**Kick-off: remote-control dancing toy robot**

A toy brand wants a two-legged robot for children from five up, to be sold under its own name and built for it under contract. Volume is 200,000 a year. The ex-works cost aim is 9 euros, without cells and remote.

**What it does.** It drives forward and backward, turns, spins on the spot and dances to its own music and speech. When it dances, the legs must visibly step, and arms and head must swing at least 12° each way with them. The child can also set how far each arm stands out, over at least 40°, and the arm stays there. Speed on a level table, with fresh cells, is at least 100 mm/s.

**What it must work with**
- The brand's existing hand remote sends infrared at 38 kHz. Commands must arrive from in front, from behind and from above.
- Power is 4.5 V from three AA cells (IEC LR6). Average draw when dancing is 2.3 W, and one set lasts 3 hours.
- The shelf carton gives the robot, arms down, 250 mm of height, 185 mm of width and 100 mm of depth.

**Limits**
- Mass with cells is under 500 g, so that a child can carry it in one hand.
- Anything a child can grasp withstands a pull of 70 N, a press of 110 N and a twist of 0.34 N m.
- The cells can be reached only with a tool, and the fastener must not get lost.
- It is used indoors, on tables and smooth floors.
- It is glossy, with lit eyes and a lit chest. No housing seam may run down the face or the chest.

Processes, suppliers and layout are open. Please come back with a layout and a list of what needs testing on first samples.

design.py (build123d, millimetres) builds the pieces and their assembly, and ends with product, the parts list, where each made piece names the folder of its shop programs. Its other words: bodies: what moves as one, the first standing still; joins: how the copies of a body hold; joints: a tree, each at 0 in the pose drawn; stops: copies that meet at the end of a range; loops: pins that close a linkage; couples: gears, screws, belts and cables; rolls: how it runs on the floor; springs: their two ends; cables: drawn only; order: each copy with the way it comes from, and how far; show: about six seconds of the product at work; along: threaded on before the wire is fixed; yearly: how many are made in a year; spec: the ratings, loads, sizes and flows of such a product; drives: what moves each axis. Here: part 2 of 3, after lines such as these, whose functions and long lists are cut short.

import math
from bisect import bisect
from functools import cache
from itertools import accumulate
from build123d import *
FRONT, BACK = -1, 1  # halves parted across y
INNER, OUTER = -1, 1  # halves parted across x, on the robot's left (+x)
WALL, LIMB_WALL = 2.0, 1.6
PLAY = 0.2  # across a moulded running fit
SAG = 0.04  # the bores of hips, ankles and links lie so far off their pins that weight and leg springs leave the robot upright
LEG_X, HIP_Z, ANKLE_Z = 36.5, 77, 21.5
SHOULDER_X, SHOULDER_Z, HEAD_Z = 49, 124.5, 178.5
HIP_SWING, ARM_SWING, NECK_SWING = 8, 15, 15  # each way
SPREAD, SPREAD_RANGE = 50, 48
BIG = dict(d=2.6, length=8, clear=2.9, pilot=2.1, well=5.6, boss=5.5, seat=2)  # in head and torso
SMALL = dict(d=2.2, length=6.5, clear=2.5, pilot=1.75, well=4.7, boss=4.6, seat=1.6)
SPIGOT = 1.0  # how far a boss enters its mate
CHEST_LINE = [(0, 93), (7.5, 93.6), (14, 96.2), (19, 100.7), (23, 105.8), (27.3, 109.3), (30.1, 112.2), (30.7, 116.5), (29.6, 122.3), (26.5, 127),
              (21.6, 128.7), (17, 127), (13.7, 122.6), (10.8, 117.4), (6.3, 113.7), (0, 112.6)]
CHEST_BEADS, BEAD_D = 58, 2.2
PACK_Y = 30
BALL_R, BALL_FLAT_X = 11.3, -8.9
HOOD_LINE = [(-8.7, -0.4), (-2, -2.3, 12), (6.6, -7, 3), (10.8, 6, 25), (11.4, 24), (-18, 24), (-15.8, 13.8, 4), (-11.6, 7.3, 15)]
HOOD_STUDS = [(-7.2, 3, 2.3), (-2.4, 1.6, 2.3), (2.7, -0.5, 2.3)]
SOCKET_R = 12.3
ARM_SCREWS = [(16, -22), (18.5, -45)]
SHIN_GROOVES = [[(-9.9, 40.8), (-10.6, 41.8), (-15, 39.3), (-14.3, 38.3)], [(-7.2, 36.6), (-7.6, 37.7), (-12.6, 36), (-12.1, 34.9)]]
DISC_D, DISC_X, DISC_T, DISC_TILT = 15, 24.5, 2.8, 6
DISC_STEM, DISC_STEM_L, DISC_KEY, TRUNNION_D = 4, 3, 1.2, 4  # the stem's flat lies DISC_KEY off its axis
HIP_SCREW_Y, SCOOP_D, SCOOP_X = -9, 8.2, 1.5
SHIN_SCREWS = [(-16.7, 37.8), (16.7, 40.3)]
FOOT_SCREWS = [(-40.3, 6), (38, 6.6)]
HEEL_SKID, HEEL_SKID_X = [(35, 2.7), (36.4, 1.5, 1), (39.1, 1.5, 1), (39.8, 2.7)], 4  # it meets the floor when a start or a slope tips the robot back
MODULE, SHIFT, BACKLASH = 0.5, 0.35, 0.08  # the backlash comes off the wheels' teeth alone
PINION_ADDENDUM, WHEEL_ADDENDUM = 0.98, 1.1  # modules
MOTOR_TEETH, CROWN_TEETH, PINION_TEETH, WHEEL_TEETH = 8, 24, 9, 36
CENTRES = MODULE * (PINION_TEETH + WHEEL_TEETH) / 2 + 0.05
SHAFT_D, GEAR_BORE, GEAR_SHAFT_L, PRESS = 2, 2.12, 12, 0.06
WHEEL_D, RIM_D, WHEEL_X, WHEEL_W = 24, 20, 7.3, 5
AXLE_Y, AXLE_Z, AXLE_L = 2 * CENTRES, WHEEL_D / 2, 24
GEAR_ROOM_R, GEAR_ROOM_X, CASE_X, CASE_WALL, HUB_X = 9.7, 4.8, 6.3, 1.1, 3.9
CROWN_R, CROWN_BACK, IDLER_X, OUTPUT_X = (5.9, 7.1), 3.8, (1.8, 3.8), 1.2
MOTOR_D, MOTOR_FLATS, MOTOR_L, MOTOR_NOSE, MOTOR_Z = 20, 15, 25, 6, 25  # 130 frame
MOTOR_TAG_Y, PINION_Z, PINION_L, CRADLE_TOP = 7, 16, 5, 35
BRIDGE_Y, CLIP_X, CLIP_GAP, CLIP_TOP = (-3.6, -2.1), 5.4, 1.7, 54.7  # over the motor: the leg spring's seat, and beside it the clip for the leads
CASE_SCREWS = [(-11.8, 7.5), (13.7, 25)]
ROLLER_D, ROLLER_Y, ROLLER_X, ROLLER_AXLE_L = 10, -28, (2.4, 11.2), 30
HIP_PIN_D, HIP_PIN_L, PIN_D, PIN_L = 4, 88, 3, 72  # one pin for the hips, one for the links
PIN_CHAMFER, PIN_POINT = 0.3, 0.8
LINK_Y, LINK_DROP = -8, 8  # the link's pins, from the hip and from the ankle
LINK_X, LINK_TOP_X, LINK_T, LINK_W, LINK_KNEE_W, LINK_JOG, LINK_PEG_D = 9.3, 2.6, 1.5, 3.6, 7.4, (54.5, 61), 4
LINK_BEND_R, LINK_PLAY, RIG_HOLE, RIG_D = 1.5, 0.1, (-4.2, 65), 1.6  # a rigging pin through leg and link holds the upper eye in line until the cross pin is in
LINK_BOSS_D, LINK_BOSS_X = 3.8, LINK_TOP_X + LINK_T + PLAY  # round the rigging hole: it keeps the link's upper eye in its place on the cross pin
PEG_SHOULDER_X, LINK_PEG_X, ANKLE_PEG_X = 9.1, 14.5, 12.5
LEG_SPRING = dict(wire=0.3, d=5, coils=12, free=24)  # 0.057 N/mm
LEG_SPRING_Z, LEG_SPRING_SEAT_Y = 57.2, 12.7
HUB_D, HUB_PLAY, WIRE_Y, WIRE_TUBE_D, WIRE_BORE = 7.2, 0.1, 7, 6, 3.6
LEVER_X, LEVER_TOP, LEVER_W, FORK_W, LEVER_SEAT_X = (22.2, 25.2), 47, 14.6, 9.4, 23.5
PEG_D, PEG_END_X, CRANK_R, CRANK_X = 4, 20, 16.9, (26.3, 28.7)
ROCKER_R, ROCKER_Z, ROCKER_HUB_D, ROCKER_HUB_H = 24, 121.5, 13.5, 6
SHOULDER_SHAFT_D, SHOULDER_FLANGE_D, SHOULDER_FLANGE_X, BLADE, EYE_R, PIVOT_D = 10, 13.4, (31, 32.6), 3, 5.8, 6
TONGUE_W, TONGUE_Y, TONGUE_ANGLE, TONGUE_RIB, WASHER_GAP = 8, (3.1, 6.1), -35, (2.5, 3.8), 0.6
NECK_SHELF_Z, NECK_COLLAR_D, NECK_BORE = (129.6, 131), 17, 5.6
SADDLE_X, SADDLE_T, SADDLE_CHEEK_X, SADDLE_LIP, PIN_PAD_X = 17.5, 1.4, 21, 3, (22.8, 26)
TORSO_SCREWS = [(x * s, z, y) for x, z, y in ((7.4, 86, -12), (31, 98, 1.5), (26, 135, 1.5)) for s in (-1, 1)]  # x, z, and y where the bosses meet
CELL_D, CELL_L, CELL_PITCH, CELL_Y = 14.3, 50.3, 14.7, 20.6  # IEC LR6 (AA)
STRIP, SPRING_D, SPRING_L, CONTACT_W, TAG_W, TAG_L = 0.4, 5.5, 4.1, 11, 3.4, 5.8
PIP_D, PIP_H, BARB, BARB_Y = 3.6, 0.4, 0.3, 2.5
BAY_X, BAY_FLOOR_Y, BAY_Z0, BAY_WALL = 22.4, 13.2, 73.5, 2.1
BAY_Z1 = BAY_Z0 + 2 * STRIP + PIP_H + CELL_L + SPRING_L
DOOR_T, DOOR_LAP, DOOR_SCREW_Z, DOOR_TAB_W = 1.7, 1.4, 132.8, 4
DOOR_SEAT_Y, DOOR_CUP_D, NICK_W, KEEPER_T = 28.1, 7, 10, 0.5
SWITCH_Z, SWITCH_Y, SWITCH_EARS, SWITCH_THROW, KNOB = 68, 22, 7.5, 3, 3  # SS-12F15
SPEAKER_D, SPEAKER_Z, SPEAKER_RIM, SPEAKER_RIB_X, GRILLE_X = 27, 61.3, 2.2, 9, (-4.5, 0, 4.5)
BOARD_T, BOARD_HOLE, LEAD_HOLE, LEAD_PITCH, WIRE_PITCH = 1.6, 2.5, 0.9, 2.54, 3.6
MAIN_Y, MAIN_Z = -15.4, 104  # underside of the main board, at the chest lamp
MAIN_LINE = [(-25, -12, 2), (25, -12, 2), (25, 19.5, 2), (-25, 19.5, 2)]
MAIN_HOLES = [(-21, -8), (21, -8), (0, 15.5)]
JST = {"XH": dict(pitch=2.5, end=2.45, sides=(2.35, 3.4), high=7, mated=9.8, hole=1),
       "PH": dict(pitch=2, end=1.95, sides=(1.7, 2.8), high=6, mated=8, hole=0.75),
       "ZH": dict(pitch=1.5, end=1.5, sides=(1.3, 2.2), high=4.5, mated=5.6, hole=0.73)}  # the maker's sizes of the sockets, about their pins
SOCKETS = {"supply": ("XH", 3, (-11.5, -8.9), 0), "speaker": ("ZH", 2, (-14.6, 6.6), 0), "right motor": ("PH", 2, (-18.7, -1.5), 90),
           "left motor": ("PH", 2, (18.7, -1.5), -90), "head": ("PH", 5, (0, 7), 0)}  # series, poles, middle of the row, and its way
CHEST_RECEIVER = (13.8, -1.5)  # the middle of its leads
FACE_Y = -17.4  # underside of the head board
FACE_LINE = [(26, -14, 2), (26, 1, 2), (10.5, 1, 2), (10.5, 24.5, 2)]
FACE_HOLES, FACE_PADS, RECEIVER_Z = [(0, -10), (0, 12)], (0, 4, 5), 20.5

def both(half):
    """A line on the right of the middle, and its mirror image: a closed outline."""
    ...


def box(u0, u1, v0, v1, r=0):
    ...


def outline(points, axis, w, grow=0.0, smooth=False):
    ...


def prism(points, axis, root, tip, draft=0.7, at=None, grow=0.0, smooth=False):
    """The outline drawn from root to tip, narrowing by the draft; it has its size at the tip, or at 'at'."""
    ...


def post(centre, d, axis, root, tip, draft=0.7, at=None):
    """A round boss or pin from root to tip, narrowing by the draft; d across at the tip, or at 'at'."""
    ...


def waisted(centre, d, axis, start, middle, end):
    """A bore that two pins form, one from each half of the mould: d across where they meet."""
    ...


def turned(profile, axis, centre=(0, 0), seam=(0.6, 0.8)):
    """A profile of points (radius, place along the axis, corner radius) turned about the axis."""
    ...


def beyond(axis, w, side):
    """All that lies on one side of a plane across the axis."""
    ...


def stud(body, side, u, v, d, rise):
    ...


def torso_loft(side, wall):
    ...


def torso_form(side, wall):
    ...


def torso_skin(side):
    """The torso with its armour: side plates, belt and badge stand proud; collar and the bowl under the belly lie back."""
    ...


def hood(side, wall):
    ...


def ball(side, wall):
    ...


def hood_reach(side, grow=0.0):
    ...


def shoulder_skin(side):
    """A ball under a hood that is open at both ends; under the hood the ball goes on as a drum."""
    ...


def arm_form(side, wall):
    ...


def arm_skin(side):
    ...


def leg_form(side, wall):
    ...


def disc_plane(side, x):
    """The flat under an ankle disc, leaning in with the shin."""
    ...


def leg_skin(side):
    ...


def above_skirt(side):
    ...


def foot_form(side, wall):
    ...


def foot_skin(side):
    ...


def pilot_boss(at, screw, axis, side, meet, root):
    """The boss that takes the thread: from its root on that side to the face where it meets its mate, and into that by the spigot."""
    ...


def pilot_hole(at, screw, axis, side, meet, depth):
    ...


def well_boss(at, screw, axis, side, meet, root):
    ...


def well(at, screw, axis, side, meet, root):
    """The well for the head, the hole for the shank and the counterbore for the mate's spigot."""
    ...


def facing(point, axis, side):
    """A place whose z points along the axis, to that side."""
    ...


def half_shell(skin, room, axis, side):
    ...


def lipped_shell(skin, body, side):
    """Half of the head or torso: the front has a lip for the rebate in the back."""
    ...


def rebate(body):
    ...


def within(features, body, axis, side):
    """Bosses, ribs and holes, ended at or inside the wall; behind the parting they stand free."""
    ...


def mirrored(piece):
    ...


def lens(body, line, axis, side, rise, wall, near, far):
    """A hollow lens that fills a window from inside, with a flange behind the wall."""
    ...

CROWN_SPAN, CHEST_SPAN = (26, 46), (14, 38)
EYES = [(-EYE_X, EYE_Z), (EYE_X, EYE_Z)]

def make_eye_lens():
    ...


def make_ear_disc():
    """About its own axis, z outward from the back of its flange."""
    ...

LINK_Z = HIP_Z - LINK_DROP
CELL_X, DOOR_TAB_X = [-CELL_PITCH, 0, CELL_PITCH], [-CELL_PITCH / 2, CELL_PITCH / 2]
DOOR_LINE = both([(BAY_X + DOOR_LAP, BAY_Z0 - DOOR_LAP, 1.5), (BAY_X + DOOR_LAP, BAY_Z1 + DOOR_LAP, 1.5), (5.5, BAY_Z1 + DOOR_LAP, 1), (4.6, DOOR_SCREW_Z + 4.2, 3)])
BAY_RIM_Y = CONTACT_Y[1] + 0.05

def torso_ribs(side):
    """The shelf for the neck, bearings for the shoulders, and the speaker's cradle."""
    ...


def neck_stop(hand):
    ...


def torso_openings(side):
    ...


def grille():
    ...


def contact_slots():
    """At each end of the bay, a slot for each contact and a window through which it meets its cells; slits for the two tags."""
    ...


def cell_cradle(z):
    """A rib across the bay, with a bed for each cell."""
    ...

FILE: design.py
def tab_pocket(x):
    """Where a tab of the door hooks in: a notch from outside, and a slot from inside that leaves a lip over the tab."""
    x0, x1, z = x - DOOR_TAB_W / 2 - 0.2, x + DOOR_TAB_W / 2 + 0.2, BAY_Z0 - DOOR_LAP
    return prism(box(x0, x1, z, BAY_Z0 + 0.5), "y", 31, BAY_RIM_Y, 0), prism(box(x0, x1, z - 1.3, z), "y", 5, PACK_Y - WALL, 0.6)


def cup_recess(floor, grow=0.0):
    """Takes the door's cup, in which the head of its screw is sunk."""
    r = DOOR_CUP_D / 2 + 0.2
    return prism(both([(r, BAY_Z1 - 0.5), (r, DOOR_SCREW_Z + r, r - 0.2)]), "y", 31, floor, 1, grow=grow)


def nail_nick(floor, grow=0.0):
    """Lets a fingernail reach the door's edge."""
    middle = (BAY_Z0 + BAY_Z1) / 2
    return prism(box(BAY_X + 0.6, BAY_X + 3.8, middle - NICK_W / 2, middle + NICK_W / 2), "y", 31, floor, 3, grow=grow)


@cache
def make_torso_back():
    ledge, bay_z = PACK_Y - DOOR_T, (BAY_Z0 - BAY_WALL, BAY_Z1 + BAY_WALL)
    ears, rocker_z = [(-SWITCH_EARS, SWITCH_Z), (SWITCH_EARS, SWITCH_Z)], ROCKER_Z - ROCKER_HUB_H / 2 - 0.35
    features = [*torso_ribs(BACK), *[well_boss((x, z), BIG, "y", BACK, y, 14 if z < 90 else 32) for x, z, y in TORSO_SCREWS],
                prism(box(-BAY_X - BAY_WALL, BAY_X + BAY_WALL, *bay_z), "y", 31, BAY_FLOOR_Y - 1.5, 0.6),
                prism(box(-5.8, 5.8, BAY_Z1 + 1, DOOR_SCREW_Z + 5.4), "y", 31, BAY_RIM_Y - 1.4), post((0, DOOR_SCREW_Z), SMALL["boss"], "y", 31, ledge - 7.5),
                *[post(at, SMALL["boss"], "y", 31, SWITCH_Y) for at in ears],
                prism(box(-5, 5, rocker_z - 1.3, rocker_z), "y", BAY_FLOOR_Y - 0.7, NECK_BORE / 2 + 0.9, 0.6)]  # a ledge that keeps the rocker on the neck
    for hand in (-1, 1):
        x = SHOULDER_FLANGE_X[0] - 0.3
        rib = lambda z0, z1, root, tip: prism(box(hand * (SADDLE_X - 0.55), hand * (SADDLE_X + 0.55), z0, z1), "y", root, tip, 0.6)
        features += [prism(box(hand * (x - 1.3), hand * x, SHOULDER_Z - 7, SHOULDER_Z + 7), "y", 28, 0, 0.6, at=4), neck_stop(hand),
                     rib(LINK_Z - 3.2, BAY_Z0, 28, SADDLE_LIP + 0.2), rib(BAY_Z0 - 1.2, HIP_Z + 3, BAY_FLOOR_Y - 0.7, SADDLE_LIP + 0.2),
                     rib(LINK_Z - 1.3, LINK_Z + 1.3, SADDLE_LIP + 1, LINK_Y + PIN_D / 2 + 0.04), rib(HIP_Z - 1.6, HIP_Z + 1.6, SADDLE_LIP + 1, HIP_PIN_D / 2 + 0.04)]
    with BuildPart() as part:
        add(lipped_shell(torso_skin(BACK), torso_form, BACK))
        add(within(features, torso_form(BACK, 0.5), "y", BACK))
        add(rebate(torso_form), mode=Mode.SUBTRACT)
        add([*torso_openings(BACK), *[cut for x, z, y in TORSO_SCREWS for cut in well((x, z), BIG, "y", BACK, y, 15 if z < 90 else 34)]], mode=Mode.SUBTRACT)
        add([prism(box(-BAY_X, BAY_X, BAY_Z0 + 1.5, BAY_Z1 - 1.5), "y", 31, BAY_FLOOR_Y, 0.6, at=CELL_Y), prism(DOOR_LINE, "y", 31, ledge, 2),
             prism(box(-BAY_X + 0.1, BAY_X - 0.1, BAY_Z0 - 0.2, BAY_Z1 + 0.2), "y", 31, BAY_RIM_Y, 1)], mode=Mode.SUBTRACT)  # takes three AA cells, IEC LR6
        add([cup_recess(BAY_RIM_Y), nail_nick(ledge)], mode=Mode.SUBTRACT)
        add(contact_slots(), mode=Mode.SUBTRACT)
        add([cell_cradle(z) for z in (BAY_Z0 + 9, BAY_Z1 - 9)])
        add([cut for x in DOOR_TAB_X for cut in tab_pocket(x)], mode=Mode.SUBTRACT)
        add([*[pilot_hole(at, SMALL, "y", BACK, SWITCH_Y + SPIGOT, 6.9) for at in ears], post((0, DOOR_SCREW_Z), SMALL["pilot"], "y", 31, ledge - 8, 0.6, at=ledge - 2),
             prism(box(-(KNOB + SWITCH_THROW) / 2 - 0.3, (KNOB + SWITCH_THROW) / 2 + 0.3, SWITCH_Z - KNOB / 2 - 0.3, SWITCH_Z + KNOB / 2 + 0.3), "y", 31, 26.5, 2), *grille()], mode=Mode.SUBTRACT)
    return part.part


def make_chest_lens():
    body, line = lambda wall: torso_loft(FRONT, wall), both(CHEST_LINE)
    border = outline(line, "y", 0, -2.5, smooth=True)
    beads = [border.position_at(k / CHEST_BEADS) for k in range(CHEST_BEADS)]
    with BuildPart() as part:
        add(lens(body, line, "y", FRONT, 1.5, WALL, *CHEST_SPAN))
        add([stud(body(-1.5), FRONT, bead.X, bead.Z, BEAD_D, 0.3) for bead in beads])
    return part.part


def make_battery_door():
    ledge, z = PACK_Y - DOOR_T, BAY_Z0 - DOOR_LAP
    with BuildPart() as part:
        add(prism(DOOR_LINE, "y", ledge, PACK_Y, 2, at=ledge, grow=-0.2))
        for x in DOOR_TAB_X:
            add(prism([(ledge + 0.5, z + 0.3), (ledge + 0.5, z + 2), (ledge - 1.6, z + 2), (ledge - 1.6, z - 1.1), (PACK_Y - WALL - 0.1, z - 1.1), (PACK_Y - WALL - 0.1, z + 0.3)],
                      "x", x - DOOR_TAB_W / 2, x + DOOR_TAB_W / 2, 0))
        add(post((0, DOOR_SCREW_Z), DOOR_CUP_D, "y", ledge + 0.5, BAY_RIM_Y + KEEPER_T, 1, at=ledge))
        add([post((0, DOOR_SCREW_Z), SMALL["well"], "y", 31, DOOR_SEAT_Y, 1), post((0, DOOR_SCREW_Z), SMALL["clear"], "y", 31, BAY_RIM_Y, 0)], mode=Mode.SUBTRACT)
    return part.part


def barbed_edge(x):
    """A contact's edge, with two barbs that bite into the end of its slot."""
    barbs = [point for y in (-BARB_Y, BARB_Y) for point in ((x, y - 0.9, 0.2), (x + BARB, y, 0.2), (x, y + 0.9, 0.2))]
    return [(x, -CONTACT_W / 2, 0.5), *barbs, (x, CONTACT_W / 2, 0.5)]


BRIDGE_LINE, BRIDGE_PIPS = both(barbed_edge((CELL_PITCH + CONTACT_W) / 2)), [(-CELL_PITCH / 2, 0), (CELL_PITCH / 2, 0)]
TERMINAL_LINE = both([(TAG_W / 2, -CONTACT_W / 2 - TAG_L, 0.5), (TAG_W / 2, -CONTACT_W / 2, 0.3), *barbed_edge(CONTACT_W / 2)])
TAG_HOLE, PILOT_D = (0, -CONTACT_W / 2 - TAG_L + 1.7), 1.5  # each contact has a hole for the die's pilot; the terminal's takes the wire


def contact(line, pips, hole):
    """An embossed pip meets a cell's plus pole, or centres the spring for its minus pole."""
    with BuildPart() as part:
        extrude(Face(outline(line, "z", 0)), STRIP, dir=(0, 0, 1))
        for z, mode in ((STRIP, Mode.ADD), (0, Mode.SUBTRACT)):
            with Locations(*[(*at, z) for at in pips]):
                Cone(PIP_D / 2 + PIP_H, PIP_D / 2, PIP_H, align=(Align.CENTER, Align.CENTER, Align.MIN), mode=mode)
        with Locations(hole):
            Hole(PILOT_D / 2)
    return part.part


def make_bridge_contact():
    return contact(BRIDGE_LINE, BRIDGE_PIPS, (0, 0))


def make_terminal_contact():
    return contact(TERMINAL_LINE, [(0, 0)], TAG_HOLE)


SPRING_WIRE, SPRING_FREE, SPRING_COILS = 0.5, 8.5, 3.5


def coil(d, wire, length):
    with BuildPart() as part:
        with BuildSketch():
            Circle(d / 2)
            Circle(d / 2 - wire, mode=Mode.SUBTRACT)
        extrude(amount=length)
    return part.part


def make_contact_spring():
    return coil(SPRING_D, SPRING_WIRE, SPRING_L)


def pad_row(x, y, count, pitch=WIRE_PITCH):
    return [(x + pitch * (k - (count - 1) / 2), y) for k in range(count)]


def board(line, screw_holes, lead_holes):
    with BuildPart() as part:
        extrude(Face(outline(line, "z", 0)), BOARD_T, dir=(0, 0, 1))
        with Locations(*screw_holes):
            Hole(BOARD_HOLE / 2)
        with Locations(*lead_holes):
            Hole(LEAD_HOLE / 2)
    return part.part


def socket_place(name):
    """On the main board's underside, with the socket's pins along x."""
    _, _, at, way = SOCKETS[name]
    return Pos(at) * Rot(0, 0, way) * Rot(180, 0, 0)


def socket_pins(name, height=0.0):
    series, poles, *_ = SOCKETS[name]
    return [(socket_place(name) * Pos(*at, height)).position for at in pad_row(0, 0, poles, JST[series]["pitch"])]


def make_main_board():
    with BuildPart() as part:
        add(board(MAIN_LINE, MAIN_HOLES, [*pad_row(0, 0, 2, LEAD_PITCH), *[(x, y) for y, x in pad_row(*CHEST_RECEIVER[::-1], 3, LEAD_PITCH)]]))
        for name, (series, *_) in SOCKETS.items():
            with Locations(*socket_pins(name)):
                Hole(JST[series]["hole"] / 2)
    return part.part


def make_head_board():
    return board(both(FACE_LINE), FACE_HOLES, [*pad_row(*EYES[0], 2, LEAD_PITCH), *pad_row(*EYES[1], 2, LEAD_PITCH), *pad_row(0, RECEIVER_Z, 3, LEAD_PITCH)])


def steel_pin(d, length, point=PIN_CHAMFER):
    with BuildPart() as part:
        Cylinder(d / 2, length)
        chamfer(part.edges().filter_by(GeomType.CIRCLE), point)
    return part.part


def make_cross_pin():
    return steel_pin(PIN_D, PIN_L, PIN_POINT)


def make_hip_pin():
    """Hard-drawn wire that runs in both halves of each leg: 170 MPa with 70 N along a leg, 620 MPa with 70 N across it."""
    return steel_pin(HIP_PIN_D, HIP_PIN_L, PIN_POINT)


@cache
def make_left_lever():
    """About the hip's axis, at the middle of the robot. The rocker's ball and the shoulder's peg share its slot."""
    (x0, x1), half, slot = LEVER_X, FORK_W / 2, (PEG_D + PLAY) / 2
    slot_end = SHOULDER_Z - HIP_Z - CRANK_R - slot - 0.4
    tine = [(LEVER_W / 2, 9, 4), (LEVER_W / 2, slot_end + 1, 20), (half, LEVER_TOP, 1), (slot + 0.5, LEVER_TOP), (slot, LEVER_TOP - 0.9), (slot, slot_end, slot - 0.1)]
    line = [(HIP_SCREW_Y - 3.6, 4, 3), (HIP_SCREW_Y - 3.6, -3.8, 3), (0, -5.4, 10), (WIRE_Y + 4, -4.7, 3), (WIRE_Y + 4, 4.4, 2), *both(tine)]
    with BuildPart() as part:
        add(prism(line, "x", x0, x1, 0))
        add([post((0, 0), HUB_D + 0.1, "x", x0 - 1, x1 + 1, 0), post((HIP_SCREW_Y, 0), SMALL["clear"], "x", x0 - 1, x1 + 1, 0), post((HIP_SCREW_Y, 0), SMALL["well"], "x", x0 - 1, LEVER_SEAT_X, 0),
             post((WIRE_Y, 0), WIRE_TUBE_D + 0.1, "x", x0 - 1, x1 + 1, 0), prism(box(0, WIRE_Y, -1.7, 1.7), "x", x0 - 1, x1 + 1, 0)], mode=Mode.SUBTRACT)
    return part.part


# ---------------------------------------------------------------- shoulders and arms

SHAFT_BORE = (5, 3.6)  # at the crank and at the blade


def shaft_core(grow=0.0, past=1.0):
    """Hollows the shoulder's shaft from the crank's face to the root of the blade."""
    face, end = CRANK_X[0] - SHOULDER_X, 0.3 - EYE_R + grow
    return turned([(0, face - past), (SHAFT_BORE[0] / 2 + grow + 0.04 * past, face - past), (SHAFT_BORE[1] / 2 + grow, end, 1), (0, end)], "x", seam=(0, 1))


def make_shoulder_shaft():
    """About the arm's hinge. The blade's eye takes the shoulder's pivot, and the crank's peg runs right through the lever. A tube: 42 MPa with 70 N across the palm."""
    r, (c0, c1), (f0, f1) = SHOULDER_SHAFT_D / 2, (x - SHOULDER_X for x in CRANK_X), (x - SHOULDER_X for x in SHOULDER_FLANGE_X)
    end, tip = -EYE_R - 0.4, PEG_END_X - SHOULDER_X
    with BuildPart() as part:
        add(turned([(0, c0 + 0.5), (r, c0 + 0.5), (r, f0), (SHOULDER_FLANGE_D / 2, f0 + 0.1), (SHOULDER_FLANGE_D / 2, f1 - 0.1), (r, f1), (r, end), (0, end)], "x", seam=(0, 1)))
        add(turned([(0, tip), (PEG_D / 2 - 0.4, tip), (PEG_D / 2, tip + 0.4), (PEG_D / 2, c0 + 0.5), (0, c0 + 0.5)], "x", (0, -CRANK_R), seam=(0, 1)))
        for side in (FRONT, BACK):
            add(prism(box(c0, c1, -CRANK_R - 2.8, r + 0.4), "y", 0, side * (r + 0.3), 1, at=0))
        for side in (FRONT, BACK):
            add([post((0, 0), 2 * EYE_R, "y", 0, BLADE * side, 1, at=0), prism(box(end - 0.5, -2, -r - 0.2, r + 0.2), "y", 0, BLADE * side, 1, at=0)])
        add([waisted((0, 0), PIVOT_D + 0.12, "y", -BLADE - 1, 0, BLADE + 1), shaft_core()], mode=Mode.SUBTRACT)
    return part.part


def slanted(points, angle):
    c, s = math.cos(math.radians(angle)), math.sin(math.radians(angle))
    return [(c * along - s * across, s * along + c * across) for along, across, *_ in points]


def tongue_line(angle, grow=0.0, reach=SOCKET_R + 1):
    return slanted(box(0, reach, -TONGUE_W / 2 - grow, TONGUE_W / 2 + grow), angle)


def shoulder_shell(side):
    drum = post((0, 0), 2 * (BALL_R - 1.4), "y", -3 * side, 16 * side, at=0) & hood_reach(side, -1.3)
    room = (ball(side, LIMB_WALL) + (hood(side, LIMB_WALL) & drum)) & prism(box(BALL_FLAT_X + 1.6, 30, -30, 30), "y", -20 * side, 20 * side, 1, at=0)
    return half_shell(shoulder_skin(side), room, "y", side) - post((0, 0), SHOULDER_SHAFT_D + 0.1, "x", BALL_FLAT_X - 1, BALL_FLAT_X + 3, 0)


SHOULDER_MEET = TONGUE_Y[1] + WASHER_GAP  # the face on which the wave washer bears


def tongue_window(side):
    """A tongue of the arm swings in it; its ends are the arm's stops."""
    low, high = tongue_line(TONGUE_ANGLE + SPREAD - SPREAD_RANGE, 0.02, 14), tongue_line(TONGUE_ANGLE + SPREAD, 0.02, 14)
    window = prism([low[0], low[1], (15, -2.5), high[2], high[3]], "y", -side, (TONGUE_Y[1] + 0.3) * side, 0.6, at=sum(TONGUE_Y) / 2 * side)
    return window & post((0, 0), 2 * BALL_R + 1, "y", -side, 8 * side, 0)


def shoulder_boss(side, d, face):
    return post((0, 0), d, "y", 14 * side, face * side) & (hood(side, 0.8) & prism(HOOD_LINE, "y", 0, 16 * side, 0, grow=-0.6)).fuse(ball(side, 0.8))


@cache
def make_left_shoulder_front():
    with BuildPart() as part:
        add(shoulder_shell(FRONT) - tongue_window(FRONT))
        add([stud(hood(FRONT, 0), FRONT, x, z, d, 0.4) for x, z, d in HOOD_STUDS])
        add([shoulder_boss(FRONT, PIVOT_D + 1.8, TONGUE_Y[1]), post((0, 0), PIVOT_D, "y", -TONGUE_Y[1] - 0.5, SHOULDER_MEET, 0.5, at=0)])
        add(pilot_hole((0, 0), SMALL, "y", FRONT, SHOULDER_MEET - SPIGOT, 15), mode=Mode.SUBTRACT)
    return part.part


@cache
def make_left_shoulder_back():
    seat = SHOULDER_MEET + SMALL["seat"]
    with BuildPart() as part:
        add(shoulder_shell(BACK))
        add(shoulder_boss(BACK, PIVOT_D + 3.4, SHOULDER_MEET))
        add([post((0, 0), SMALL["well"], "y", 16, seat), post((0, 0), SMALL["clear"], "y", seat + 1, SHOULDER_MEET - 1, 0), tongue_window(BACK)], mode=Mode.SUBTRACT)
    return part.part


def arm_half(side, bosses):
    """Each half has a tongue, and the two straddle the shaft's blade: a push across the palm pulls one and presses the other. Two ribs carry it on to the far wall."""
    near, far = (y * side for y in TONGUE_Y)
    ribs = [prism(slanted(box(SOCKET_R - 1, 42, way * TONGUE_RIB[0], way * TONGUE_RIB[1]), TONGUE_ANGLE), "y", 14 * side, near + 0.2 * side, 0.6) for way in (-1, 1)]
    tongue = [prism(tongue_line(TONGUE_ANGLE), "y", near, far, 0.6, at=(near + far) / 2), post((0, 0), 2 * EYE_R, "y", near, far, 0.6)]
    shell = half_shell(arm_skin(side), arm_form(side, LIMB_WALL), "y", side).fuse(*within([*ribs, *bosses], arm_form(side, 0.8), "y", side))
    return shell.fuse(*tongue) - post((0, 0), PIVOT_D + PLAY, "y", far + side, 0, 0.6, at=near)


@cache
def make_left_arm_front():
    with BuildPart() as part:
        add(arm_half(FRONT, [pilot_boss(at, SMALL, "y", FRONT, 0, -14) for at in ARM_SCREWS]))
        add([pilot_hole(at, SMALL, "y", FRONT, 0, 9) for at in ARM_SCREWS], mode=Mode.SUBTRACT)
    return part.part


@cache
def make_left_arm_back():
    with BuildPart() as part:
        add(arm_half(BACK, [well_boss(at, SMALL, "y", BACK, 0, 14) for at in ARM_SCREWS]))
        add([cut for at in ARM_SCREWS for cut in well(at, SMALL, "y", BACK, 0, 15)], mode=Mode.SUBTRACT)
    return part.part


# ---------------------------------------------------------------- legs and feet

ANKLE, HIP_SCREW, ANKLE_BOSS_X = (0, ANKLE_Z), (HIP_SCREW_Y, HIP_Z), 19.6
LINK_EYE = (LINK_Y, ANKLE_Z - LINK_DROP)
HUB_MIDDLE, HUB_WAIST, ANKLE_WAIST_X = -6.4, -11.5, ANKLE_PEG_X + 0.25


def disc_stem(side, root, tip, grow=0.0):
    """With a flat underneath, so that the leaning disc goes in one way only."""
    flat = prism(box(-5, 5, ANKLE_Z - DISC_KEY - grow / 2, ANKLE_Z + 5), "x", root * side, tip * side, 0.6)
    return post(ANKLE, DISC_STEM + grow, "x", root * side, tip * side, 0.6) & flat


def leg_shell(side):
    """With the trunnion on which the foot turns, the flat and the blind socket for its ankle disc, and the seat and guide of the leg spring."""
    shell = half_shell(leg_skin(side), leg_form(side, LIMB_WALL), "x", side) & above_skirt(side)
    seat = disc_plane(side, DISC_X - 1.4) * post((0, 0), DISC_D + 2, "z", 4, 0)
    rib = lambda y0, y1: prism(box(y0, y1, LEG_SPRING_Z - 4, LEG_SPRING_Z + 4), "x", 16 * side, 0, 0.6, at=2 * side)
    spring = [rib(LEG_SPRING_SEAT_Y, 18), rib(LEG_SPRING_SEAT_Y - 2.9, LEG_SPRING_SEAT_Y - 1.7) - post((0, LEG_SPRING_Z), LEG_SPRING["d"] + 0.6, "y", 0, 20, 0)]
    pads = within([seat, post(ANKLE, DISC_STEM + 3.4, "x", 27 * side, ANKLE_BOSS_X * side), *spring], leg_form(side, 0.8), "x", side)
    r, tip = TRUNNION_D / 2, ANKLE_PEG_X + 0.5
    trunnion = turned([(0, tip * side), (r - 0.45, tip * side), (r - 0.05, (tip + 0.4) * side), (r + 0.02, (ANKLE_BOSS_X + 0.5) * side), (0, (ANKLE_BOSS_X + 0.5) * side)], "x", ANKLE)
    flat = disc_plane(side, DISC_X) * post((0, 0), DISC_D + 0.3, "z", 5, 0, 9)
    return shell.fuse(*pads, trunnion).cut(flat, disc_stem(side, 28, DISC_X - DISC_STEM_L - 0.4, 0.06))


def pin_slot():
    """The arc in which the links' cross pin swings in the leg's wall, clear of its ends."""
    radius, middle = math.hypot(LINK_Y, LINK_DROP), math.degrees(math.atan2(-LINK_DROP, LINK_Y))
    with BuildSketch(Plane.YZ.offset(-10)) as slot:
        with BuildLine():
            arc = CenterArc((0, HIP_Z), radius, middle - HIP_SWING, 2 * HIP_SWING)
        SlotArc(arc, PIN_D + 0.6)
    return Solid.extrude(slot.sketch.face(), (5, 0, 0))

@cache
def make_left_leg_inner():
    hub_end, lever_face = (x - LEG_X for x in LEVER_X)
    mouth = lambda at, d: turned([(0, hub_end - 0.1), (d / 2 + 0.5, hub_end - 0.1), (d / 2 - 0.1, hub_end + 0.5), (0, hub_end + 0.5)], "x", at)
    with BuildPart() as part:
        add(leg_shell(INNER))
        add(within([*[well_boss(at, SMALL, "x", INNER, 0, -24) for at in SHIN_SCREWS], post(HIP_SCREW, 5.4, "x", -9, 0), post((0, HIP_Z), HUB_D - 0.4, "x", -9, -0.6),
                    post(RIG_HOLE, LINK_BOSS_D, "x", -12, -LINK_BOSS_X)], leg_form(INNER, 0.8), "x", INNER))
        add([post((0, HIP_Z), HUB_D, "x", -7.2, hub_end, at=lever_face), post((WIRE_Y, HIP_Z), WIRE_TUBE_D, "x", -7.2, hub_end, at=lever_face),
             prism(box(0, WIRE_Y, HIP_Z - 1.5, HIP_Z + 1.5), "x", -7.2, hub_end), post(HIP_SCREW, SMALL["boss"], "x", -7.2, lever_face)])  # hub
        add([*[cut for at in SHIN_SCREWS for cut in well(at, SMALL, "x", INNER, 0, -26)], pin_slot(), post(RIG_HOLE, RIG_D, "x", -12, -4, 0), waisted(HIP_SCREW, SMALL["pilot"] - 0.05, "x", 1, HUB_MIDDLE, hub_end),
             waisted((0, HIP_Z + SAG), HIP_PIN_D + HUB_PLAY, "x", 1, HUB_WAIST, hub_end - 1), post((WIRE_Y, HIP_Z), WIRE_BORE, "x", -3, hub_end - 1, 0.6), mouth((WIRE_Y, HIP_Z), WIRE_BORE)], mode=Mode.SUBTRACT)
    return part.part


@cache
def make_left_leg_outer():
    with BuildPart() as part:
        add(leg_shell(OUTER))
        add(within([*[pilot_boss(at, SMALL, "x", OUTER, 0, 24) for at in SHIN_SCREWS], post(HIP_SCREW, SCOOP_D + 2.4, "x", 14, 0) & beyond("x", 0, OUTER),
                    post((0, HIP_Z), HUB_D, "x", 14, 0), prism(box(HIP_SCREW_Y, 0, HIP_Z - 1.4, HIP_Z + 1.4), "x", 14, 0),
                    post((LINK_Y + 0.3, LINK_Z - 0.3), 3.6, "x", 14, 0)], leg_form(OUTER, 0.8), "x", OUTER))
        add([prism([(*corner, 0.4) for corner in line], "x", 26, 10, at=18) - leg_form(OUTER, 0.5) for line in SHIN_GROOVES], mode=Mode.SUBTRACT)
        add([post(HIP_SCREW, SCOOP_D, "x", 16, SCOOP_X), post(HIP_SCREW, SMALL["clear"], "x", 2, -1, 0), post((0, HIP_Z + SAG), HIP_PIN_D + HUB_PLAY, "x", -1, HIP_PIN_L / 2 + 0.2 - LEG_X, 0.5),
             *[pilot_hole(at, SMALL, "x", OUTER, 0, 9) for at in SHIN_SCREWS]], mode=Mode.SUBTRACT)
    return part.part


def make_ankle_disc():
    """About its stem, z outward from the flat on the leg. The head leans with the shin. It is trim, and its cement stays in a blind socket."""
    r, lean = DISC_D / 2, Rot(-DISC_TILT, 0, 0)
    with BuildPart() as part:
        add(lean * turned([(0, 0), (r, 0), (r - 0.1, DISC_T - 0.4, 1), (0, DISC_T)], "z"))
        add(facing((DISC_X, *ANKLE), "x", OUTER).inverse() * disc_stem(OUTER, DISC_X + 1, DISC_X - DISC_STEM_L))
    return part.part


# The link's flat: v along it from the lower eye, u across it toward the heel
LINK_ANGLE = math.atan2(LINK_X - LINK_TOP_X, LINK_JOG[1] - LINK_JOG[0])
LINK_LENGTH, LINK_KNEES = LINK_Z - LINK_EYE[1], [z - LINK_EYE[1] for z in LINK_JOG]
LINK_HOLES = [((0, SAG), LINK_PEG_D + LINK_PLAY), ((0, LINK_LENGTH - SAG), PIN_D + LINK_PLAY), ((RIG_HOLE[0] - LINK_Y, RIG_HOLE[1] - LINK_EYE[1]), RIG_D)]


def link_line():
    """The link seen from the side, about its lower eye. It is widened at its knees, where the pull bends it most."""
    half, low, high, front = LINK_W / 2, LINK_PEG_D / 2 + LINK_T + 0.2, PIN_D / 2 + LINK_T + 0.15, -0.6
    rear, (k0, k1), top = front + LINK_KNEE_W, LINK_KNEES, LINK_LENGTH + high
    return [(-low, -low, low - 0.1), (low, -low, low - 0.1), (low, 2, 2), (half, 4.6, 2), (half, 13, 10), (rear, k0 - 4, 5), (rear, LINK_LENGTH - 1.5, 3), (2, top, 3),
            (-high, top, high - 0.1), (-high, LINK_LENGTH - 2, 2), (front, k1 + 3, 2), (front, k0 - 4, 10), (-half, 13, 10), (-half, 4.6, 2), (-low, 2, 2)]


@cache
def make_left_link():
    """About its lower eye, at the middle of the leg. Steel strip that keeps the torso upright, and steps in above the motor: 100 MPa with 0.34 N m on the foot."""
    lap = LINK_T / 2 * math.tan(LINK_ANGLE / 2)
    near, far = ([(-LINK_X - t, -6), (-LINK_X - t, LINK_KNEES[0] + rise, LINK_BEND_R + t), (-LINK_TOP_X - t, LINK_KNEES[1] + rise, LINK_BEND_R + LINK_T - t), (-LINK_TOP_X - t, LINK_LENGTH + 6)]
                 for t, rise in ((0, -lap), (LINK_T, lap)))
    with BuildPart() as part:
        add(prism(link_line(), "x", -15, 0, 0))
        add(prism([*near, *reversed(far)], "y", -8, 8, 0), mode=Mode.INTERSECT)
        add([post(at, d, "x", -15, 0, 0) for at, d in LINK_HOLES], mode=Mode.SUBTRACT)
    return part.part


LEG_SPRING_L = LEG_SPRING_SEAT_Y - BRIDGE_Y[1]


def make_leg_spring():
    """It leans the leg back against its link, which takes up the play in link, hip, ankle and rocker. It is soft, so that the forward foot keeps its weight on its drive wheels."""
    return coil(LEG_SPRING["d"], LEG_SPRING["wire"], LEG_SPRING_L)


def foot_windows(side):
    """For the motor, the gear case, the wheels and the rollers."""
    window = lambda y0, y1, z0, z1, x: prism(box(y0, y1, z0, z1), "x", -side, x * side, 3)
    return [window(-13.8, 11.8, 30, 45, 11.7), window(-7.8, AXLE_Y + 7.8, 0, 4.2, CASE_X + 0.9), window(AXLE_Y - 9.4, AXLE_Y + 9.4, 0, 4.2, WHEEL_X + WHEEL_W + 0.5),
            window(ROLLER_Y - 5.5, ROLLER_Y + 5.5, 0, 4.2, ROLLER_X[1] + 0.9)]


def foot_shell(side):
    """With the sockets for the gear case, the ankle's bearing, the seat of the rollers' axle and the heel's skid."""
    shell = half_shell(foot_skin(side), foot_form(side, LIMB_WALL), "x", side)
    roller, skid = (ROLLER_Y, ROLLER_D / 2), prism(HEEL_SKID, "x", 0, HEEL_SKID_X * side, 1, at=0)
    inside = within([post(ANKLE, TRUNNION_D + 2.4, "x", 22 * side, (PEG_SHOULDER_X + 0.1) * side), post(LINK_EYE, LINK_PEG_D + 2.6, "x", 22 * side, (LINK_X + LINK_T + 0.2) * side),
                     post(roller, SHAFT_D + 2.8, "x", 22 * side, (ROLLER_X[1] + 0.2) * side)], foot_form(side, 0.8), "x", side)
    bores = [post(ANKLE, TRUNNION_D - 0.02, "x", 8 * side, ANKLE_WAIST_X * side, 0.6), post((0, ANKLE_Z + SAG), TRUNNION_D + 0.02, "x", 22 * side, 12 * side, 0.6, at=ANKLE_WAIST_X * side) & beyond("x", ANKLE_WAIST_X * side, side),
             post(LINK_EYE, LINK_PEG_D + 0.08, "x", 10 * side, (LINK_PEG_X + 3) * side, 0.6, at=10 * side),
             post(roller, SHAFT_D + 0.04, "x", 10 * side, (ROLLER_AXLE_L / 2 + 0.15) * side, 0.6)]
    return shell.cut(*foot_windows(side)).fuse(*inside, skid, post(ANKLE, TRUNNION_D + 3.4, "x", 17 * side, (ANKLE_BOSS_X - 0.3) * side)).cut(*bores)


@cache
def make_left_foot_inner():
    with BuildPart() as part:
        add(foot_shell(INNER))
        add(within([well_boss(at, SMALL, "x", INNER, 0, -22) for at in FOOT_SCREWS], foot_form(INNER, 0.3), "x", INNER))
        add([cut for at in FOOT_SCREWS for cut in well(at, SMALL, "x", INNER, 0, -24)], mode=Mode.SUBTRACT)
    return part.part


@cache
def make_left_foot_outer():
    with BuildPart() as part:
        add(foot_shell(OUTER))
        add(within([pilot_boss(at, SMALL, "x", OUTER, 0, 22) for at in FOOT_SCREWS], foot_form(OUTER, 0.8), "x", OUTER))
        add([pilot_hole(at, SMALL, "x", OUTER, 0, 10) for at in FOOT_SCREWS], mode=Mode.SUBTRACT)
    return part.part


def make_right_lever():
    return mirrored(make_left_lever())


def make_right_link():
    return mirrored(make_left_link())


def make_right_shoulder_front():
    return mirrored(make_left_shoulder_front())


def make_right_shoulder_back():
    return mirrored(make_left_shoulder_back())


def make_right_arm_front():
    return mirrored(make_left_arm_front())


def make_right_arm_back():
    return mirrored(make_left_arm_back())


def make_right_leg_inner():
    return mirrored(make_left_leg_inner())


def make_right_leg_outer():
    return mirrored(make_left_leg_outer())


def make_right_foot_inner():
    return mirrored(make_left_foot_inner())


def make_right_foot_outer():
    return mirrored(make_left_foot_outer())


# ---------------------------------------------------------------- the drive in each foot

GEAR_AXES = [(0, AXLE_Z), (CENTRES, AXLE_Z), (AXLE_Y, AXLE_Z)]
CASE_BOSS = dict(SMALL, boss=4.2)


def case_room(side, grow=0.0):
    """What a half of the gear case encloses: gears, the way up to the motor, and the motor."""
    radius, top = GEAR_ROOM_R + grow, MOTOR_Z + MOTOR_L + 0.15
    motor = post((0, 0), MOTOR_D + PLAY + 2 * grow, "z", 20, 60, 0) & prism(box(-20, 20, MOTOR_Z - grow, top + grow), "x", -side, (MOTOR_FLATS / 2 + 0.1 + grow) * side, 0.6)
    return [prism(box(-radius, AXLE_Y + radius, AXLE_Z - radius, AXLE_Z + radius, radius - 0.1), "x", -side, (GEAR_ROOM_X + grow) * side, 1),
            prism(box(-8 - grow, 8 + grow, AXLE_Z, MOTOR_Z - 1.5 + grow), "x", -side, (GEAR_ROOM_X + grow) * side, 1), motor]


def motor_strap(side, x0, x1):
    return prism(box(-3.6, 3.6, CRADLE_TOP - 2, MOTOR_Z + MOTOR_L + 1.5), "x", x0 * side, x1 * side, 1, at=6 * side)


def motor_bridge(side):
    """On the strap: half of the leg spring's seat and pip, and a barbed finger that pinches the motor's two leads against it, so that their solder joints never bend."""
    (y0, y1), foot, top, flat = BRIDGE_Y, MOTOR_Z + MOTOR_L + 1, LEG_SPRING_Z + LEG_SPRING["d"] / 2 + 0.3, MOTOR_FLATS / 2 + 1.2
    profile = [(0, foot + 2.4), (CLIP_X - 0.1, foot + 2.4), (CLIP_X + 0.1, foot), (flat, foot), (flat, foot + 2), (1.6, top), (0, top + 0.05)]
    seat = prism([(x * side, z) for x, z in profile], "y", y0 - 1, y1 + 1, 0) & prism(box(y0, y1, foot - 1, top + 1), "x", 0, 10 * side, 0.6, at=2 * side)
    r, y = LEG_SPRING["d"] / 2 - LEG_SPRING["wire"] - 0.2, y1 + CLIP_GAP
    pip = turned([(0, y1 - 0.5), (r, y1 - 0.5), (r, y1 + 1.4), (r - 0.6, y1 + 2.2), (0, y1 + 2.2)], "y", (0, LEG_SPRING_Z), seam=(0, 1)) & beyond("x", 0, side)
    finger = [(y, foot), (y + 1.4, foot), (y + 1.2, CLIP_TOP), (y, CLIP_TOP), (y - 0.55, CLIP_TOP - 0.9), (y, CLIP_TOP - 1.4)]
    return [seat, pip, prism(finger, "x", (CLIP_X + 0.1) * side, (CLIP_X + 2) * side, 0)]


def case_half(side):
    """Walls, the motor's cradle with its hooked strap, bearings for two shafts and the axle, and two pegs that hold it in the foot."""
    radius, flat = GEAR_ROOM_R + CASE_WALL, MOTOR_FLATS / 2 + 1.4
    cradle = post((0, 0), MOTOR_D + 2.6, "z", MOTOR_Z - 1.5, CRADLE_TOP, 0) & prism(box(-20, 20, MOTOR_Z - 1.4, CRADLE_TOP - 0.2), "x", 0, flat * side, 1, at=0)
    outside = [prism(box(-radius, AXLE_Y + radius, AXLE_Z - radius, AXLE_Z + radius, radius - 0.1), "x", 0, CASE_X * side, 1),
               prism(box(-9.3, 9.3, AXLE_Z + 3, MOTOR_Z - 0.5), "x", 0, CASE_X * side, 1), cradle,
               motor_strap(side, 5.4, flat),
               *[post(at, 4.6, "x", (CASE_X - 0.5) * side, (WHEEL_X - 0.25) * side) for at in GEAR_AXES],
               post(ANKLE, TRUNNION_D + 1.2, "x", 5.5 * side, PEG_SHOULDER_X * side), post(ANKLE, TRUNNION_D - 0.08, "x", 6 * side, ANKLE_PEG_X * side, 0.6),
               post(LINK_EYE, LINK_PEG_D + 1.2, "x", 5.5 * side, PEG_SHOULDER_X * side), post(LINK_EYE, LINK_PEG_D, "x", 6 * side, LINK_PEG_X * side, 0.6, at=10 * side)]
    body = outside[0].fuse(*outside[1:]).cut(*case_room(side), post((0, 0), MOTOR_NOSE + 0.1, "z", MOTOR_Z - 3, MOTOR_Z + 1, 0))
    body = body.fuse(*motor_bridge(side), *[post(at, 4.4, "x", (GEAR_ROOM_X + 0.5) * side, (HUB_X + 0.15) * side) for at in GEAR_AXES])
    return body.cut(*[post(at, SHAFT_D + 0.04, "x", 3 * side, (GEAR_SHAFT_L / 2 + 0.1) * side, 0) for at in GEAR_AXES[:2]], post(GEAR_AXES[2], SHAFT_D + 0.15, "x", 3 * side, 9 * side, 0),
                    *[post(at, 1.8, "x", 15 * side, 7.2 * side) for at in (ANKLE, LINK_EYE)])


def make_gear_case():
    with BuildPart() as part:
        add(case_half(-1))
        add([post(at, d, "x", root, tip, 1) for at in CASE_SCREWS for d, root, tip in ((CASE_BOSS["boss"] + 0.5, 0, 0.3 - CASE_X), (CASE_BOSS["boss"], -1, SPIGOT))])
        add([pilot_hole(at, CASE_BOSS, "x", -1, 0, 8) for at in CASE_SCREWS], mode=Mode.SUBTRACT)
    return part.part


def make_gear_case_lid():
    with BuildPart() as part:
        add(case_half(1))
        add([post(at, CASE_BOSS["boss"] + 2, "x", 0, SPIGOT + SMALL["seat"]) - case_room(1, 0.1)[0] for at in CASE_SCREWS])
        add([cut for at in CASE_SCREWS for cut in well(at, CASE_BOSS, "x", 1, 0, 10)], mode=Mode.SUBTRACT)
    return part.part


PRESSURE = math.radians(20)


def half_tooth(teeth, shift, radius):
    """Half the angle that an involute tooth spans at that radius."""
    involute = lambda angle: math.tan(angle) - angle
    base = MODULE * teeth / 2 * math.cos(PRESSURE)
    return (math.pi / 2 + 2 * shift * math.tan(PRESSURE) - BACKLASH / MODULE * (teeth == WHEEL_TEETH)) / teeth + involute(PRESSURE) - involute(math.acos(min(base / radius, 1)))


def toothed(teeth, shift, z0, z1, phase=0.0):
    """A spur gear from z0 to z1, with a tooth on +x, or 'phase' of a pitch beyond it."""
    pitch = MODULE * teeth / 2
    root, tip, base = pitch + MODULE * (shift - 1.25), pitch + MODULE * (shift + (WHEEL_ADDENDUM if teeth == WHEEL_TEETH else PINION_ADDENDUM)), pitch * math.cos(PRESSURE)
    radii = [max(root, base) + (tip - max(root, base)) * t for t in (0, 0.4, 1)]
    at = lambda radius, angle: Vector(radius * math.cos(angle), radius * math.sin(angle), z0)
    edges = []
    for k in range(teeth):
        middle, step = 2 * math.pi * (k + phase) / teeth, 2 * math.pi / teeth
        rise, fall = ([at(r, middle + way * half_tooth(teeth, shift, r)) for r in radii] for way in (-1, 1))
        foot = half_tooth(teeth, shift, radii[0])
        edges += [Edge.make_three_point_arc(*rise), Edge.make_line(rise[-1], fall[-1]), Edge.make_three_point_arc(*fall[::-1])]
        gap = [fall[0], *([at(root, middle + foot), at(root, middle + step - foot)] if root < base else []), at(radii[0], middle + step - foot)]
        edges += [Edge.make_line(a, b) for a, b in zip(gap, gap[1:])]
    return Solid.extrude(Face(Wire(edges)), (0, 0, z1 - z0))


def make_motor_pinion():
    with BuildPart() as part:
        add(toothed(MOTOR_TEETH, SHIFT, 0, PINION_L))
        Hole((SHAFT_D - PRESS) / 2)
    return part.part


CROWN_DATUM = MODULE * (MOTOR_TEETH / 2 + SHIFT) + 0.08  # from the motor's axis
CROWN_TIP, CROWN_ROOT = CROWN_DATUM - MODULE, CROWN_DATUM + 1.25 * MODULE


def crown_tooth():
    """A face tooth: at each radius it is the rack that rolls on the motor's pinion there."""
    sections = []
    for radius in CROWN_R:
        rolling = radius * MOTOR_TEETH / CROWN_TEETH
        slope = math.tan(math.acos(MODULE * MOTOR_TEETH / 2 * math.cos(PRESSURE) / rolling))
        half = math.pi * radius / CROWN_TEETH - rolling * half_tooth(MOTOR_TEETH, SHIFT, rolling) - BACKLASH
        wide = lambda depth: min(half + (depth - rolling) * slope, math.pi * radius / CROWN_TEETH - 0.06)
        sections.append(outline(both([(wide(CROWN_ROOT + 0.05), -CROWN_ROOT - 0.05), (wide(CROWN_TIP), -CROWN_TIP)]), "x", radius))
    return Solid.make_loft(sections, ruled=True)


def make_crown_gear():
    with BuildPart() as part:
        add([post((0, 0), 2 * CROWN_R[1] + 0.2, "z", -CROWN_BACK, -CROWN_ROOT, 0), post((0, 0), 4.4, "z", -HUB_X, -CROWN_BACK, 0)])
        add([Rot(0, 0, 360 * (k + 0.5) / CROWN_TEETH) * crown_tooth() for k in range(CROWN_TEETH)])
        add(toothed(PINION_TEETH, SHIFT, -CROWN_ROOT, HUB_X))
        Hole(GEAR_BORE / 2)
    return part.part


def make_idler_gear():
    with BuildPart() as part:
        add([toothed(WHEEL_TEETH, -SHIFT, *IDLER_X, 0.5), toothed(PINION_TEETH, SHIFT, -HUB_X, IDLER_X[0]), post((0, 0), 4.4, "z", IDLER_X[1], HUB_X, 0)])
        Hole(GEAR_BORE / 2)
    return part.part


def make_output_gear():
    with BuildPart() as part:
        add([toothed(WHEEL_TEETH, -SHIFT, -OUTPUT_X, OUTPUT_X, 0.5), post((0, 0), 5, "z", -OUTPUT_X, -HUB_X, 1)])
        Hole((SHAFT_D - PRESS) / 2)
    return part.part


def make_axle():
    return steel_pin(SHAFT_D, AXLE_L)


WHEEL_FLANGE, TYRE_STRETCH = 0.8, 0.25


def make_wheel():
    r, bore = RIM_D / 2, (SHAFT_D - PRESS) / 2
    with BuildPart() as part:
        with BuildSketch(Plane.XZ):
            Polygon((bore + 0.3, 0), (r + 0.9, 0), (r + 0.9, WHEEL_FLANGE), (r, WHEEL_FLANGE), (r - 0.04, WHEEL_W), (r - 1.2, WHEEL_W), (r - 1.3, 1.3), (2.5, 1.3), (2.4, WHEEL_W), (bore, WHEEL_W), (bore, 0.3), align=None)
        revolve(axis=Axis.Z)
    return part.part


def make_tyre():
    with BuildPart() as part:
        with BuildSketch():
            Circle(WHEEL_D / 2)
            Circle(RIM_D / 2 - TYRE_STRETCH, mode=Mode.SUBTRACT)
            with PolarLocations(WHEEL_D / 2 + 0.2, 24, 7.5):
                Circle(0.6, mode=Mode.SUBTRACT)
        extrude(amount=WHEEL_W - WHEEL_FLANGE)
    return part.part


def make_roller():
    r, bore, (x0, x1) = ROLLER_D / 2, GEAR_BORE / 2, ROLLER_X
    middle = (x0 + x1) / 2
    with BuildPart() as part:
        with BuildSketch(Plane.XZ):
            Polygon((bore + 0.11, 0.1), (2.1, 0.1), (2.25, middle - 0.7), (r - 1.5, middle - 0.7), (r - 1.4, x0), (r - 0.08, x0), (r, middle), (r - 0.08, x1), (r - 1.4, x1), (r - 1.5, middle + 0.7),
                    (2.25, middle + 0.7), (2.15, x1), (bore, x1), align=None)
        revolve(axis=Axis.Z)
    return part.part


# ---------------------------------------------------------------- bought parts

def make_tapping_screw(screw):
    d, length = screw["d"], screw["length"]
    with BuildPart() as part:
        add(turned([(0, -length), (0.1 * d, -length), (d / 2, 0.8 * d - length), (d / 2, 0), (0.95 * d, 0), (0.95 * d, 0.8 * d, 0.35 * d), (0, 0.8 * d)], "z"))
        add([prism(box(-a * d, a * d, -b * d, b * d), "z", d, 0.35 * d, 5) for a, b in ((0.5, 0.1), (0.1, 0.5))], mode=Mode.SUBTRACT)
    return part.part


def make_motor():
    """130 frame; the shaft leaves the face at z = 0 toward -z."""
    with BuildPart() as part:
        Cylinder(MOTOR_D / 2, MOTOR_L, align=(Align.CENTER, Align.CENTER, Align.MIN))
        Box(MOTOR_FLATS, MOTOR_D + 1, 3 * MOTOR_L, mode=Mode.INTERSECT)
        add([post((0, 0), MOTOR_NOSE, "z", 0, -1.6, 0), post((0, 0), 10, "z", MOTOR_L, MOTOR_L + 2, 0)])
        with Locations((0, -MOTOR_TAG_Y, MOTOR_L + 1.5), (0, MOTOR_TAG_Y, MOTOR_L + 1.5)):
            Box(2, 0.4, 3)
        add(post((0, 0), SHAFT_D + 0.04, "z", -2, MOTOR_L - 20.9, 0) + post((0, 0), 12.6, "z", 4, 20, 0) + post((0, 0), SHAFT_D + 0.04, "z", 19, MOTOR_L + 1, 0), mode=Mode.SUBTRACT)
    return part.part


def make_motor_rotor():
    with BuildPart() as part:
        add([post((0, 0), SHAFT_D, "z", -9.5, MOTOR_L + 0.8, 0), post((0, 0), 12, "z", 4.2, 19.8, 0)])
    return part.part


def make_motor_capacitor():
    """A ceramic disc on two leads, which span the motor's tags."""
    with BuildPart() as part:
        add([post((0, 0), 0.5, "y", 0.2 - MOTOR_TAG_Y, MOTOR_TAG_Y - 0.2, 0), post((0, 0), 4, "z", -0.3, 1.7, 0)])
    return part.part


def make_cell():
    with BuildPart() as part:
        Cylinder(CELL_D / 2, CELL_L - 1.2, align=(Align.CENTER, Align.CENTER, Align.MIN))
        chamfer(part.edges().filter_by(GeomType.CIRCLE), 0.4)
        Cylinder(2.55, CELL_L, align=(Align.CENTER, Align.CENTER, Align.MIN))
    return part.part


def make_led():
    with BuildPart() as part:
        add(turned([(0, 0), (2.9, 0), (2.9, 1), (2.5, 1), (2.5, 8.6, 2.4), (0, 8.6)], "z"))
        with Locations(*[(*at, -1.4) for at in pad_row(0, 0, 2, LEAD_PITCH)]):
            Box(0.5, 0.5, 2.8)
    return part.part


def make_receiver():
    """It stands on its leads on the board's face, and looks along +y."""
    with BuildPart() as part:
        Box(6.6, 3, 7, align=(Align.CENTER, Align.CENTER, Align.MIN))
        with Locations((0, 1.3, 4)):
            Sphere(2.2)
        with Locations(*[(*at, -1.4) for at in pad_row(0, 0, 3, LEAD_PITCH)]):
            Box(0.5, 0.5, 2.8)
    return part.part


def make_chest_receiver():
    """The same receiver, lying on its back on the board with its leads bent down; it looks along +z."""
    with BuildPart() as part:
        with Locations((-6, 0, 1.5)):
            Box(7, 6.6, 3)
        with Locations((-6.5, 0, 2.8)):
            Sphere(2.2)
        for y, _ in pad_row(0, 0, 3, LEAD_PITCH):
            add(prism([(-2.5, 1.25), (-0.25, 1.25), (-0.25, -2.8), (0.25, -2.8), (0.25, 1.75), (-2.5, 1.75)], "y", y - 0.25, y + 0.25, 0))
    return part.part


def make_speaker():
    """It sounds toward -z."""
    with BuildPart() as part:
        add(turned([(0, 0.9), (SPEAKER_D / 2 - 1.5, 0.4), (SPEAKER_D / 2 - 1.5, 0), (SPEAKER_D / 2, 0), (SPEAKER_D / 2, SPEAKER_RIM), (6.5, SPEAKER_RIM), (6.5, 4.6), (0, 4.6)], "z"))
    return part.part


def make_switch():
    """SS-12F15: its plate lies on z = 0, the knob stands toward +z."""
    with BuildPart() as part:
        Box(2 * SWITCH_EARS + 4.5, 5.6, 0.5, align=(Align.CENTER, Align.CENTER, Align.MAX))
        Box(10.2, 5.6, 5, align=(Align.CENTER, Align.CENTER, Align.MAX))
        with Locations((-3, 0, -6.2), (0, 0, -6.2), (3, 0, -6.2)):
            Box(0.5, 1.5, 2.6)
        with Locations((-SWITCH_EARS, 0), (SWITCH_EARS, 0)):
            Hole(SMALL["clear"] / 2)
        add([prism(box(-(KNOB + SWITCH_THROW) / 2, (KNOB + SWITCH_THROW) / 2, -KNOB / 2 - 0.05, KNOB / 2 + 0.05), "z", -1, 1, 0), prism(box(-4.2, 4.2, -2.05, 2.05), "z", -3.05, -0.5, 0)], mode=Mode.SUBTRACT)
    return part.part


def make_switch_knob():
    with BuildPart() as part:
        add([prism(box(-KNOB / 2, KNOB / 2, -KNOB / 2, KNOB / 2), "z", -1, 10, 0), prism(box(-2.5, 2.5, -2, 2), "z", -3, -0.55, 0)])
    return part.part


def make_sleeve(bore, d):
    """It grips a bundle of wires, and is gripped by the hole that they pass: their solder joints take no pull."""
    with BuildPart() as part:
        Cylinder(d / 2, 7, align=(Align.CENTER, Align.CENTER, Align.MIN))
        Hole(bore / 2)
    return part.part


def make_wave_washer():
    """As fitted; free, its waves stand 1.2 high."""
    with BuildPart() as part:
        Cylinder(5.5, WASHER_GAP, align=(Align.CENTER, Align.CENTER, Align.MIN))
        Hole(3.2)
    return part.part


def make_keeper():
    """A nylon washer that grips the thread of the door's screw, which so stays in the door."""
    with BuildPart() as part:
        Cylinder(2.5, KEEPER_T, align=(Align.CENTER, Align.CENTER, Align.MIN))
        Hole(SMALL["d"] / 2)
    return part.part


def socket_line(series, poles, grow=0.0):
    half, (near, far) = JST[series]["pitch"] * (poles - 1) / 2 + JST[series]["end"] + grow, JST[series]["sides"]
    return box(-half, half, -far - grow, near + grow)


def plug_shank(series, poles, top, grow=0.0):
    """What enters the socket: a block, with a key that lets it go in one way only."""
    near = JST[series]["sides"][0]
    return prism(socket_line(series, poles, grow - 0.5), "z", 1.2, top, 0) + prism(box(-0.8, 0.8, 0, near), "z", 2, top, 0)


def make_socket(series, poles):
    """It stands on z = 0 with its pins through the board."""
    with BuildPart() as part:
        add(prism(socket_line(series, poles), "z", 0, JST[series]["high"], 0))
        add(plug_shank(series, poles, JST[series]["mated"]), mode=Mode.SUBTRACT)
        with Locations(*[(*at, -1.7) for at in pad_row(0, 0, poles, JST[series]["pitch"])]):
            Cylinder(0.25, 3.4)
    return part.part


def make_plug(series, poles):
    with BuildPart() as part:
        add([plug_shank(series, poles, JST[series]["high"], 0.02), prism(socket_line(series, poles, -0.05), "z", JST[series]["high"], JST[series]["mated"], 0)])
    return part.part


def make_dowel(length):
    with BuildPart() as part:
        Cylinder(SHAFT_D / 2, length, align=(Align.CENTER, Align.CENTER, Align.MIN))
        chamfer(part.edges().filter_by(GeomType.CIRCLE), 0.2)
    return part.part


# ---------------------------------------------------------------- the robot put together

HANDS = {"left": 1, "right": -1}
HEAD = Pos(0, 0, HEAD_Z)
LEGS = {hand: Pos(hand * LEG_X, 0, 0) for hand in (1, -1)}
SHOULDERS = {hand: Pos(hand * SHOULDER_X, 0, SHOULDER_Z) for hand in (1, -1)}
ARMS = {hand: SHOULDERS[hand] * Rot(0, -hand * SPREAD, 0) for hand in (1, -1)}
MAIN = facing((0, MAIN_Y, MAIN_Z), "y", FRONT)
FACE = facing((0, FACE_Y, HEAD_Z), "y", FRONT)
SWITCH = facing((0, SWITCH_Y, SWITCH_Z), "y", BACK)
BAY_ENDS = (Pos(0, CELL_Y, BAY_Z0), Pos(0, CELL_Y, BAY_Z1) * Rot(0, 180, 0))


def across(hand, y, z, x=0.0, side=1):
    """A place on a cross axis of a leg or foot."""
    return LEGS[hand] * facing((x, y, z), "x", side)


if __name__ == "__main__":
    big, small, sleeve = make_tapping_screw(BIG), make_tapping_screw(SMALL), make_sleeve(2, 4)
    eye, ear, led, cell, spring = make_eye_lens(), make_ear_disc(), make_led(), make_cell(), make_contact_spring()
    bridge, terminal, shaft, washer, disc = make_bridge_contact(), make_terminal_contact(), make_shoulder_shaft(), make_wave_washer(), make_ankle_disc()
    case, lid, motor, rotor, capacitor = make_gear_case(), make_gear_case_lid(), make_motor(), make_motor_rotor(), make_motor_capacitor()
    pinion, crown, idler, output, axle = make_motor_pinion(), make_crown_gear(), make_idler_gear(), make_output_gear(), make_axle()
